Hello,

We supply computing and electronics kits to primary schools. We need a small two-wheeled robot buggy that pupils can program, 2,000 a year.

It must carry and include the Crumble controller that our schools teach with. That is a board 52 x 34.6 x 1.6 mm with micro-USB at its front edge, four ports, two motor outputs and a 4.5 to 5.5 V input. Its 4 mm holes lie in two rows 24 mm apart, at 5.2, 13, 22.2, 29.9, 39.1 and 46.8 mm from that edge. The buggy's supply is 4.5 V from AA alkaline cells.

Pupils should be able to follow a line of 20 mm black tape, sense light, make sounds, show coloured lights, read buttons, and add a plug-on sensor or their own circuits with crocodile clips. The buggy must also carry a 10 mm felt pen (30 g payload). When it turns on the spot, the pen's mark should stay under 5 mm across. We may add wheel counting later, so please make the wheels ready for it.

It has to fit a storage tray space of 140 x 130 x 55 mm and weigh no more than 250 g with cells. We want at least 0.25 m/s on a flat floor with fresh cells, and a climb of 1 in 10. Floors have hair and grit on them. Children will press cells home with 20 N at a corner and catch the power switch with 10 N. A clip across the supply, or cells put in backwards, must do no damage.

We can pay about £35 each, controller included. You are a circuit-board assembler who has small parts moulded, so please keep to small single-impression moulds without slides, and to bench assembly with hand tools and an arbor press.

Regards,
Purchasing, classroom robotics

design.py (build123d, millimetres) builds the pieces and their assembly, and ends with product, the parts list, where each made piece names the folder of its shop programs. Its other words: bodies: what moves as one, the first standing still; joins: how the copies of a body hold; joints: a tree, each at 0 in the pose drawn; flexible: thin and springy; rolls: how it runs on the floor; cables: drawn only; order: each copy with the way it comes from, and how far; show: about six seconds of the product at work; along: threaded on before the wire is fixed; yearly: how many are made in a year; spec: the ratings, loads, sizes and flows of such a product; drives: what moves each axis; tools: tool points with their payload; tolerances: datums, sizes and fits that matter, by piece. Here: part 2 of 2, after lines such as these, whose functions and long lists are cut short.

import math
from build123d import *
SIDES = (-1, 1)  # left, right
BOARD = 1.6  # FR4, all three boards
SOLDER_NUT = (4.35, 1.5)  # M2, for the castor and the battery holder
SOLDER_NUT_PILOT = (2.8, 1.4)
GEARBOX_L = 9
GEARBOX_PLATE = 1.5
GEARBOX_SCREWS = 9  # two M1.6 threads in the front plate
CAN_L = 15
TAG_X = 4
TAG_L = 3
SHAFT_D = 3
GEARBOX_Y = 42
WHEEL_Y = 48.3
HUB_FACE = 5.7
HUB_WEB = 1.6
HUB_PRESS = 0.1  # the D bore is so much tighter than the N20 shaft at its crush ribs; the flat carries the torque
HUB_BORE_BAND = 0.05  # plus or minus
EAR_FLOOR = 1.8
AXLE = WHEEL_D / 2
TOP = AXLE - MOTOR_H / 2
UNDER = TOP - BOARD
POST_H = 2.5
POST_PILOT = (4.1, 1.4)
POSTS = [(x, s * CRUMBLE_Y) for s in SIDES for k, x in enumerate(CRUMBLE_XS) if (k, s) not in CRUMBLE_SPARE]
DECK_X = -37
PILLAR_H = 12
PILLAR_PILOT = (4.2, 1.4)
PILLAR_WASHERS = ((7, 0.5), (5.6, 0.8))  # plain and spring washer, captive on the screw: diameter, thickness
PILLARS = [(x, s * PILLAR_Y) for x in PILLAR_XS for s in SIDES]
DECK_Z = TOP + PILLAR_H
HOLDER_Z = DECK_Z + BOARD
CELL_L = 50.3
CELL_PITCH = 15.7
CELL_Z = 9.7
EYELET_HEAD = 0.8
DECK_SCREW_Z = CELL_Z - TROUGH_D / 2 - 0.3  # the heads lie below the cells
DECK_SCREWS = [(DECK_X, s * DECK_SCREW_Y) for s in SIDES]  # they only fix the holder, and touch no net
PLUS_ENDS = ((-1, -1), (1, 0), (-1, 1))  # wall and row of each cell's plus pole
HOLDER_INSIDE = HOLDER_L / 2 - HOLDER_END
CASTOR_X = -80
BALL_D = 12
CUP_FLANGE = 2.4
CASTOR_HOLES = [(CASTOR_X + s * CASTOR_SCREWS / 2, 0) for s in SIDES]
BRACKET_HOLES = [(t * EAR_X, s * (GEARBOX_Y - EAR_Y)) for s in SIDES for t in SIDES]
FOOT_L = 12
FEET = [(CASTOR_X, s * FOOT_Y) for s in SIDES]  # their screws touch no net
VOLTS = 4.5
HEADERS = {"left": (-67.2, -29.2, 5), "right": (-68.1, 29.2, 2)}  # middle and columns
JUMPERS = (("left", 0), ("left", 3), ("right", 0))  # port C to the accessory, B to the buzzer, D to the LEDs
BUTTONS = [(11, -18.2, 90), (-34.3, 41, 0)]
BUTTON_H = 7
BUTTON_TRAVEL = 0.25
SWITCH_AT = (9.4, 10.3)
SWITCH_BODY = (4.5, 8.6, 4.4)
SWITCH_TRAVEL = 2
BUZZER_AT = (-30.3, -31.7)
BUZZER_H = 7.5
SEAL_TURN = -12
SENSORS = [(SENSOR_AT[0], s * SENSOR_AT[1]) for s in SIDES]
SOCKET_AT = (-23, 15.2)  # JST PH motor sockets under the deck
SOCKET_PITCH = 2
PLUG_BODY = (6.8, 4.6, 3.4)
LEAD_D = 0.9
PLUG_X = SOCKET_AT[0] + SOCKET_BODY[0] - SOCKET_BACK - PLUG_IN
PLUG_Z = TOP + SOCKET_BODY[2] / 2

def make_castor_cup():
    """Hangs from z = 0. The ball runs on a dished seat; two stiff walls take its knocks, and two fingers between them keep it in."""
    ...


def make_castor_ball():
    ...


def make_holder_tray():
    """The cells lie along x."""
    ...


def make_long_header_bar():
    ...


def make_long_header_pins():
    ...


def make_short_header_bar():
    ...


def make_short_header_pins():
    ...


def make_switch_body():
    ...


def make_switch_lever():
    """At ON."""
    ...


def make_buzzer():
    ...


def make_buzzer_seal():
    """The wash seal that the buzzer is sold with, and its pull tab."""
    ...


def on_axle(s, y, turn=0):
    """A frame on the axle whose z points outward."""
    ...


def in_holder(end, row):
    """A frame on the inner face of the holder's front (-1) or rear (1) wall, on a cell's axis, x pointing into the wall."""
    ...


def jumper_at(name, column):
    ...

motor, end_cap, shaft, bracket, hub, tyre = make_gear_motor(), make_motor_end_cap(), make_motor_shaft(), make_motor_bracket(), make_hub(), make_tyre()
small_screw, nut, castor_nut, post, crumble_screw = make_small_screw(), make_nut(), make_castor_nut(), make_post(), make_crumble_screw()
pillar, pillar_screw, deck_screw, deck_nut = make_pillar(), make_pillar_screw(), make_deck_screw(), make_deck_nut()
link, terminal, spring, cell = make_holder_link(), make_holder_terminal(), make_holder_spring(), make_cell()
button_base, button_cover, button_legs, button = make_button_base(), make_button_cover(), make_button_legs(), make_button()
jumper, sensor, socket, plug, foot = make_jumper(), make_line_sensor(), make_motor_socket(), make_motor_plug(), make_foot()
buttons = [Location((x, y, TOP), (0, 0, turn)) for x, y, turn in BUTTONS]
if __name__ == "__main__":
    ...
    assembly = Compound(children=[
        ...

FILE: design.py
        *[on_axle(s, WHEEL_Y, 90) * tyre for s in SIDES],  # Tyre
        *[Location((x, y, UNDER), (180, 0, 0)) * small_screw for x, y in BRACKET_HOLES],  # Bracket screw
        *[Location((x, y, TOP + EAR_FLOOR)) * nut for x, y in BRACKET_HOLES],  # Bracket nut
        Location((CASTOR_X, 0, UNDER)) * make_castor_cup(),  # Castor cup-1
        Location((CASTOR_X, 0, BALL_D / 2)) * make_castor_ball(),  # Castor ball-1
        *[Location((x, y, UNDER - CUP_FLANGE), (180, 0, 0)) * small_screw for x, y in CASTOR_HOLES],  # Castor screw
        *[Location((x, y, TOP)) * castor_nut for x, y in CASTOR_HOLES],  # Castor nut
        *[Location((x, y, UNDER)) * foot for x, y in FEET],  # Foot
        *[Location((x, y, TOP)) * crumble_screw for x, y in FEET],  # Foot screw
        *[Location((x, y, TOP)) * post for x, y in POSTS],  # Post
        *[Location((x, y, TOP + POST_H + BOARD)) * crumble_screw for x, y in POSTS],  # Crumble screw
        *[Location((x, y, DECK_Z), (180, 0, 0)) * pillar for x, y in PILLARS],  # Pillar
        *[Location((x, y, UNDER), (180, 0, 0)) * pillar_screw for x, y in PILLARS],  # Pillar screw
        *[Location((x, y, HOLDER_Z + DECK_SCREW_Z)) * deck_screw for x, y in DECK_SCREWS],  # Deck screw
        *[Location((x, y, DECK_Z), (180, 0, 0)) * deck_nut for x, y in DECK_SCREWS],  # Deck nut
        Location((DECK_X, 0, HOLDER_Z)) * make_holder_tray(),  # Holder tray-1
        *[in_holder(end, 0) * link for end in SIDES],  # Holder link
        *[in_holder(end, end) * terminal for end in SIDES],  # Holder terminal
        *[in_holder(-end, row) * Rot(0, -90, 0) * spring for end, row in PLUS_ENDS],  # Holder spring
        *[in_holder(end, row) * Location((-EYELET_HEAD - CELL_L, 0, 0), (0, 90, 0)) * cell for end, row in PLUS_ENDS],  # Cell
        Location((*HEADERS["left"][:2], TOP)) * make_long_header_bar(),  # Long header bar-1
        Location((*HEADERS["left"][:2], TOP)) * make_long_header_pins(),  # Long header pins-1
        Location((*HEADERS["right"][:2], TOP)) * make_short_header_bar(),  # Short header bar-1
        Location((*HEADERS["right"][:2], TOP)) * make_short_header_pins(),  # Short header pins-1
        *[Location(jumper_at(name, column)) * jumper for name, column in JUMPERS],  # Jumper
        *[place * button_base for place in buttons],  # Button base
        *[place * button_cover for place in buttons],  # Button cover
        *[place * button_legs for place in buttons],  # Button legs
        *[place * button for place in buttons],  # Button
        Location((*SWITCH_AT, TOP)) * make_switch_body(),  # Power switch body-1
        Location((*SWITCH_AT, TOP)) * make_switch_lever(),  # Power switch lever-1
        Location((*BUZZER_AT, TOP)) * make_buzzer(),  # Buzzer-1
        Location((*BUZZER_AT, TOP + BUZZER_H), (0, 0, SEAL_TURN)) * make_buzzer_seal(),  # Buzzer seal-1
        *[Location((x, y, UNDER)) * sensor for x, y in SENSORS],  # Line sensor
        *[Location((SOCKET_AT[0], s * SOCKET_AT[1], TOP)) * socket for s in SIDES],  # Motor socket
        *[Location((PLUG_X, s * SOCKET_AT[1], PLUG_Z)) * plug for s in SIDES],  # Motor plug
    ])


def copies(name, count):
    return [f"{name}-{k + 1}" for k in range(count)]


def tapped(d, pitch, start, end):
    return {"male": False, "d": d, "pitch": pitch, "from": start, "to": end}


def lead(s, t):
    """One of a motor's two wires. Both motors are wired alike: red from way 2 of the plug to the plus tag, which lies toward the nose; black from way 1."""
    y, tag = s * SOCKET_AT[1] - t * SOCKET_PITCH / 2, s * (GEARBOX_Y - GEARBOX_L - CAN_L - TAG_L + 0.5)
    return {"d": LEAD_D, "finish": "black pvc" if t > 0 else "red pvc", "through": [
        ["chassis", [PLUG_X + PLUG_BODY[0] - 1, y, PLUG_Z], [1, 0, 0]],
        *([["chassis", [-TAG_X, y, PLUG_Z + 1], [1, 0, 0.2]]] if t > 0 else []),
        ["chassis", [t * TAG_X - 0.6, tag, AXLE], [1, s * 0.5, 0.3]]]}


N20 = "N20 gear motor 75:1 with plastic end cap, 6 V, 200 rpm, 0.06 N m and 0.4 A at stall"  # ordered to turn clockwise, seen from the shaft's end, with plus on its plus tag
CRUMBLE = "Redfern Crumble controller, 4.5 to 5.5 V, micro-USB, four ports, two motor outputs"  # another firm's product, sold with its firmware
HOLDER = "battery holder 3 x AA, 58 x 48.6 x 16.4, solder pins, 4.5 V"
TACT = "tactile switch 6 x 6 x 7 with steel cover, surface mount, 1.6 N, 12 V 50 mA"
SLIDE = "slide switch SPDT with frame legs, 8.6 x 4.4, 2 mm travel, lever 3, right angle, 12 V 0.1 A"  # it only drives the load switch's input
BUZZER = "self-driving magnetic buzzer 12 x 7.5, 5 V 30 mA, with wash seal"
LONG_HEADER = "pin header 2 x 5, 2.54 mm pitch, straight, tinned, 3 A"
SHORT_HEADER = "pin header 2 x 2, 2.54 mm pitch, straight, tinned, 3 A"
M2_SPACER = {"bought": "surface-mount threaded spacer M2 x 1.5, tinned, Wurth 9774015243", "material": "steel", "finish": "tin", "grams": 0.17,
             "threads": [tapped(2, 0.4, [0, 0, -SOLDER_NUT_PILOT[1]], [0, 0, SOLDER_NUT[1]])]}
ABOVE, BELOW = [0, 0, 1], [0, 0, -1]
WHEELS = ("left wheel", "right wheel")

product = {
    "name": "Two-wheeled robot buggy",
    "yearly": 2000,
    "pieces": {
        "Main board": {"folder": "main_board", "material": "FR4", "finish": "white plastic"},
        "Battery board": {"folder": "battery_board", "material": "FR4", "finish": "white plastic"},
        "Motor bracket": {"folder": "motor_bracket", "material": "ABS", "finish": "black plastic"},
        "Hub": {"folder": "hub", "material": "ABS", "finish": "white plastic"},
        "Tyre": {"folder": "tyre", "material": "rubber NR", "finish": "black rubber"},
        "Castor cup": {"folder": "castor_cup", "material": "acetal (POM)", "finish": "black plastic"},
        "Castor ball": {"bought": f"BALL {BALL_D}"},
        "Crumble board": {"bought": CRUMBLE, "material": "FR4", "finish": "white plastic", "grams": 4},
        "Crumble pads": {"bought": CRUMBLE, "material": "copper, gold plated", "finish": "brass", "grams": 0.9},
        "Crumble chips": {"bought": CRUMBLE, "material": "epoxy", "finish": "black plastic", "grams": 0.2},
        "Crumble leads": {"bought": CRUMBLE, "material": "copper, tinned", "finish": "tin", "grams": 0.1},
        "Crumble lamps": {"bought": CRUMBLE, "material": "epoxy", "finish": "#a9c98a plastic", "grams": 0.003},
        "Crumble socket": {"bought": CRUMBLE, "material": "stainless steel", "finish": "nickel", "grams": 0.25},
        "Gear motor": {"bought": N20, "material": "steel", "finish": "zinc steel", "grams": 8,
                       "threads": [tapped(1.6, 0.35, [s * GEARBOX_SCREWS / 2, 0, 0], [s * GEARBOX_SCREWS / 2, 0, -GEARBOX_PLATE]) for s in SIDES]},
        "Motor end cap": {"bought": N20, "material": "pa6", "finish": "black plastic", "grams": 0.5},
        "Motor shaft": {"bought": N20, "material": "steel", "finish": "steel", "grams": 1.5},
        "Bracket screw": {"bought": "ISO7045 M2x6"},  # this, the castor's and the deck's screws have a locking patch (DIN 267-28)
        "Bracket nut": {"bought": "ISO4032 M2"},
        "Castor screw": {"bought": "ISO7045 M2x6"},
        "Castor nut": M2_SPACER,
        "Foot": {"bought": "hexagon spacer M3 x 12, nylon, threaded through, 5.5 across flats", "material": "pa6", "finish": "black plastic", "grams": 0.26,
                 "threads": [tapped(3, 0.5, [0, 0, 0], [0, 0, -FOOT_L])]},
        "Foot screw": {"bought": "ISO7045 M3x5", "finish": "nickel"},
        "Post": {"bought": "surface-mount threaded spacer M3 x 2.5, tinned", "material": "brass", "finish": "tin", "grams": 0.4, "threads": [tapped(3, 0.5, [0, 0, POST_H], [0, 0, -POST_PILOT[1]])]},
        "Crumble screw": {"bought": "ISO7045 M3x5", "finish": "nickel"},
        "Pillar": {"bought": "surface-mount threaded spacer M3 x 12, tinned, Wurth 9774120360", "material": "steel", "finish": "tin", "grams": 2.2,
                   "threads": [tapped(3, 0.5, [0, 0, PILLAR_H], [0, 0, -PILLAR_PILOT[1]])]},
        "Pillar screw": {"bought": "pan head screw M3 x 8, cross recess, with captive spring and plain washers", "material": "steel", "finish": "nickel", "grams": 0.95,
                         "threads": [{"male": True, "d": 3, "pitch": 0.5, "from": [0, 0, 0], "to": [0, 0, sum(thick for d, thick in PILLAR_WASHERS) - 8]}]},
        "Deck screw": {"bought": "ISO10642 M2x6"},
        "Deck nut": M2_SPACER,
        "Holder tray": {"bought": HOLDER, "material": "PP", "finish": "black plastic", "grams": 11},
        "Holder link": {"bought": HOLDER, "material": "brass, nickel plated", "finish": "nickel", "grams": 0.4},
        "Holder terminal": {"bought": HOLDER, "material": "brass, nickel plated", "finish": "nickel", "grams": 0.25},
        "Holder spring": {"bought": HOLDER, "material": "spring steel, nickel plated", "finish": "nickel", "grams": 0.2, "flexible": True},
        "Cell": {"bought": "CELL AA", "material": "alkaline cell", "finish": "#d9a01c paint", "grams": 23},
        "Long header bar": {"bought": LONG_HEADER, "material": "pbt", "finish": "black plastic", "grams": 0.2},
        "Long header pins": {"bought": LONG_HEADER, "material": "brass", "finish": "tin", "grams": 0.4},
        "Short header bar": {"bought": SHORT_HEADER, "material": "pbt", "finish": "black plastic", "grams": 0.08},
        "Short header pins": {"bought": SHORT_HEADER, "material": "brass", "finish": "tin", "grams": 0.16},
        "Jumper": {"bought": "jumper shunt 2.54 mm with handle, 3 A", "material": "pbt", "finish": "#f0dc96 plastic", "grams": 0.2},
        "Button base": {"bought": TACT, "material": "pa6", "finish": "black plastic", "grams": 0.14},
        "Button cover": {"bought": TACT, "material": "steel", "finish": "steel", "grams": 0.07},
        "Button legs": {"bought": TACT, "material": "brass", "finish": "tin", "grams": 0.015},
        "Button": {"bought": TACT, "material": "pom", "finish": "black plastic", "grams": 0.06},
        "Power switch body": {"bought": SLIDE, "material": "steel", "finish": "nickel", "grams": 0.37},
        "Power switch lever": {"bought": SLIDE, "material": "pom", "finish": "black plastic", "grams": 0.04},
        "Buzzer": {"bought": BUZZER, "material": "pbt", "finish": "black plastic", "grams": 1.6},
        "Buzzer seal": {"bought": BUZZER, "material": "PET", "finish": "white plastic", "grams": 0.02},
        "Line sensor": {"bought": "reflective infrared sensor Vishay TCRT5000, 10.2 x 5.8 x 7, 950 nm, 60 mA, range 15 mm", "material": "pc", "finish": "black plastic", "grams": 0.3},
        "Motor socket": {"bought": "JST PH socket S2B-PH-K, 2 ways, 2 A", "material": "pa6", "finish": "white plastic", "grams": 0.15},
        "Motor plug": {"bought": "JST PH plug PHR-2, 2 ways, 2 A", "material": "pa6", "finish": "white plastic", "grams": 0.1},
    },
    "bodies": {
        "chassis": ["Main board-1"],
        **{name: [f"Motor shaft-{k}", f"Hub-{k}", f"Tyre-{k}"] for k, name in enumerate(WHEELS, 1)},
        "castor ball": ["Castor ball-1"],
        "power lever": ["Power switch lever-1"],
        "button 1": ["Button-1"],
        "button 2": ["Button-2"],
    },
    "joins": [
        *[[copy, "Main board-1", "solder"] for copy in (*copies("Post", len(POSTS)), *copies("Castor nut", 2), *copies("Button legs", 2), *copies("Line sensor", 2), *copies("Motor socket", 2),
                                                        "Long header pins-1", "Short header pins-1", "Power switch body-1", "Buzzer-1")],
        *[[copy, "Battery board-1", "solder"] for copy in (*copies("Holder terminal", 2), *copies("Pillar", len(PILLARS)), *copies("Deck nut", 2))],
        *[[f"Hub-{k}", f"Motor shaft-{k}", "press"] for k in (1, 2)],  # on the crush ribs, up to 120 N, so an anvil backs the shaft's inner end
        *[[f"Tyre-{k}", f"Hub-{k}", "press"] for k in (1, 2)],  # stretched on by 2.7 %
        *[[f"Motor plug-{k}", f"Motor socket-{k}", "press"] for k in (1, 2)],  # held by its contacts and detents
        ["Buzzer seal-1", "Buzzer-1", "glue"],  # self-adhesive
        ["Castor ball-1", "Castor cup-1", "snap"],
        *[[copy, "Holder tray-1", "snap"] for copy in copies("Cell", 3)],
        ["Jumper-1", "Long header pins-1", "press"], ["Jumper-2", "Long header pins-1", "press"], ["Jumper-3", "Short header pins-1", "press"],  # spring contacts
    ],
    "joints": [
        *[{"name": name, "type": "hinge", "on": "chassis", "moves": name, "at": [0, s * GEARBOX_Y, AXLE], "axis": [0, -1, 0]} for s, name in zip(SIDES, WHEELS)],
        {"name": "castor", "type": "hinge", "on": "chassis", "moves": "castor ball", "at": [CASTOR_X, 0, BALL_D / 2], "axis": [0, -1, 0]},  # the ball turns about any axis
        {"name": "power", "type": "slide", "on": "chassis", "moves": "power lever", "at": [*SWITCH_AT, TOP + SWITCH_BODY[2] / 2], "axis": [0, 1, 0], "range": [0, SWITCH_TRAVEL]},
        *[{"name": f"button {k}", "type": "slide", "on": "chassis", "moves": f"button {k}", "at": [x, y, TOP + BUTTON_H], "axis": BELOW, "range": [0, BUTTON_TRAVEL]} for k, (x, y, turn) in enumerate(BUTTONS, 1)],
    ],
    # The 6 V motors on 4.5 V: 150 rpm free, 0.045 N m at stall; 0.35 m/s over the floor.
    "drives": [{"joint": name, "by": [f"Gear motor-{k}", f"Motor shaft-{k}"], "rated": 0.015, "peak": 0.045, "speed": 900, "brake": False} for k, name in enumerate(WHEELS, 1)],
    "rolls": {"along": [-1, 0, 0], "wheels": [["left wheel", "Tyre-1"], ["right wheel", "Tyre-2"], ["castor", "Castor ball-1"]]},
    "tools": [{"on": "Battery board-1", "at": [0, 0, HOLDER_Z], "payload_kg": 0.03}],  # a felt pen, which slides in its guide and stands on the floor
    # One rail, 4.5 V from three AA cells, 1.2 A at most: holder pins, 1.5 A resettable fuse on the battery board, pillars (front left plus, rear right minus),
    # a transistor that blocks reversed cells, then a 1.5 A load switch that limits a short's current and shuts down when hot. The power switch turns that off,
    # which stops the drives and all else. USB only programs the Crumble.
    # Motors, 0.3 A each at stall: the Crumble's two motor outputs, four posts, main board, JST PH sockets (2 A), 28 AWG leads soldered to the tags. No brakes or encoders.
    # The motors face opposite ways, so the left one is fed the other way round: going forward, plus lies on the right motor's red lead and on the left motor's black one.
    # Through posts and jumpers: port A reads the left line sensor; B drives the buzzer or reads button 1; C reads the accessory, the light sensors or the
    # right line sensor; D drives the eight RGB LEDs (0.3 A in all) or reads button 2.
    "cables": [lead(s, t) for s in SIDES for t in SIDES],
    "order": [
        {"put": ["Main board-1"]},
        {"put": copies("Post", len(POSTS)) + copies("Castor nut", 2), "from": ABOVE, "travel": 10},
        {"put": copies("Line sensor", 2), "from": BELOW, "travel": 10},
        *[{"put": [f"Button base-{k}", f"Button cover-{k}", f"Button legs-{k}", f"Button-{k}"], "from": ABOVE, "travel": 10} for k in (1, 2)],
        {"put": ["Power switch body-1", "Power switch lever-1"], "from": ABOVE, "travel": 10},
        {"put": ["Long header bar-1", "Long header pins-1"], "from": ABOVE, "travel": 10},
        {"put": ["Short header bar-1", "Short header pins-1"], "from": ABOVE, "travel": 10},
        {"put": ["Buzzer-1", "Buzzer seal-1"], "from": ABOVE, "travel": 15},
        {"put": copies("Motor socket", 2), "from": ABOVE, "travel": 15},
        # Each wheel is pressed on before its motor goes on the board, while an anvil can reach the shaft's inner end through the gearbox's open underside.
        *[step for k, (s, name) in enumerate(zip(SIDES, WHEELS), 1) for step in (
            {"group": name, "steps": [{"put": [f"Hub-{k}"]}, {"put": [f"Tyre-{k}"], "from": [0, s, 0], "travel": 25}]},
            {"group": f"drive {k}", "steps": [
                {"put": [f"Gear motor-{k}", f"Motor end cap-{k}", f"Motor shaft-{k}"]},
                {"put": [f"Motor bracket-{k}"], "from": ABOVE, "travel": 20},
                {"put": [f"@{name}"], "from": [0, s, 0], "travel": 20}]},
            {"put": [f"@drive {k}"], "from": [0, s, 0], "travel": 30})],  # the hub reaches round the board's ledge
        {"put": copies("Bracket nut", 4), "from": ABOVE, "travel": 15},
        {"put": copies("Bracket screw", 4), "from": BELOW, "travel": 15},
        {"put": copies("Motor plug", 2), "from": [1, 0, 0], "travel": 6},
        {"put": ["Castor cup-1"], "from": BELOW, "travel": 15},
        {"put": copies("Castor screw", 2), "from": BELOW, "travel": 20},
        {"put": ["Castor ball-1"], "from": BELOW, "travel": 15},
        {"put": copies("Foot", len(FEET)), "from": BELOW, "travel": 15},
        {"put": copies("Foot screw", len(FEET)), "from": ABOVE, "travel": 15},
        {"put": [f"Crumble {part}-1" for part in ("board", "pads", "chips", "leads", "lamps", "socket")], "from": ABOVE, "travel": 20},
        {"put": copies("Crumble screw", len(POSTS)), "from": ABOVE, "travel": 15},
        {"group": "deck", "steps": [
            {"put": ["Battery board-1"]},
            {"put": copies("Pillar", len(PILLARS)) + copies("Deck nut", 2), "from": BELOW, "travel": 10},
            {"put": ["Holder tray-1", *copies("Holder link", 2), *copies("Holder terminal", 2), *copies("Holder spring", 3)], "from": ABOVE, "travel": 10},
            {"put": copies("Deck screw", 2), "from": ABOVE, "travel": 25}]},
        {"put": ["@deck"], "from": ABOVE, "travel": 35},
        {"put": copies("Pillar screw", len(PILLARS)), "from": BELOW, "travel": 15},
        {"put": copies("Jumper", len(JUMPERS)), "from": ABOVE, "travel": 15},
        {"put": ["Cell-1"], "from": [0, 0.35, 1], "travel": 25},
        {"put": ["Cell-3"], "from": [0, -0.35, 1], "travel": 25},
        {"put": ["Cell-2"], "from": ABOVE, "travel": 25},
    ],
    "show": [
        {"move": {"power": SWITCH_TRAVEL}, "seconds": 0.3},
        {"move": {"power": 0}, "seconds": 0.3},
        {"light": True, "seconds": 0.4},
        {"move": {"button 1": BUTTON_TRAVEL}, "seconds": 0.2},
        {"move": {"button 1": 0}, "seconds": 0.2},
        {"move": {"roll": 200}, "seconds": 1.6},
        {"move": {"button 2": BUTTON_TRAVEL}, "seconds": 0.2},
        {"move": {"button 2": 0}, "seconds": 0.2},
        {"move": {"roll": 0}, "seconds": 1.6},
    ],
    "tolerances": {"Hub": {"features": [{"at": [0, 0, HUB_FACE - HUB_WEB / 2], "d": SHAFT_D - HUB_PRESS, "size": [-HUB_BORE_BAND, HUB_BORE_BAND]}]}},  # the D bore and the crests of its ribs
    "spec": {"grams": 200, "volts": VOLTS, "loads": [
        {"on": "Holder tray-1", "newtons": 20, "way": BELOW, "at": [DECK_X - HOLDER_INSIDE, -CELL_PITCH, HOLDER_Z + CELL_Z]},  # a cell is pressed home at the deck's corner
        {"on": "Power switch body-1", "newtons": 10, "way": ABOVE, "at": [SWITCH_AT[0] + SWITCH_BODY[0] / 2, SWITCH_AT[1], TOP + SWITCH_BODY[2] / 2]}]},  # a finger catches the switch
}
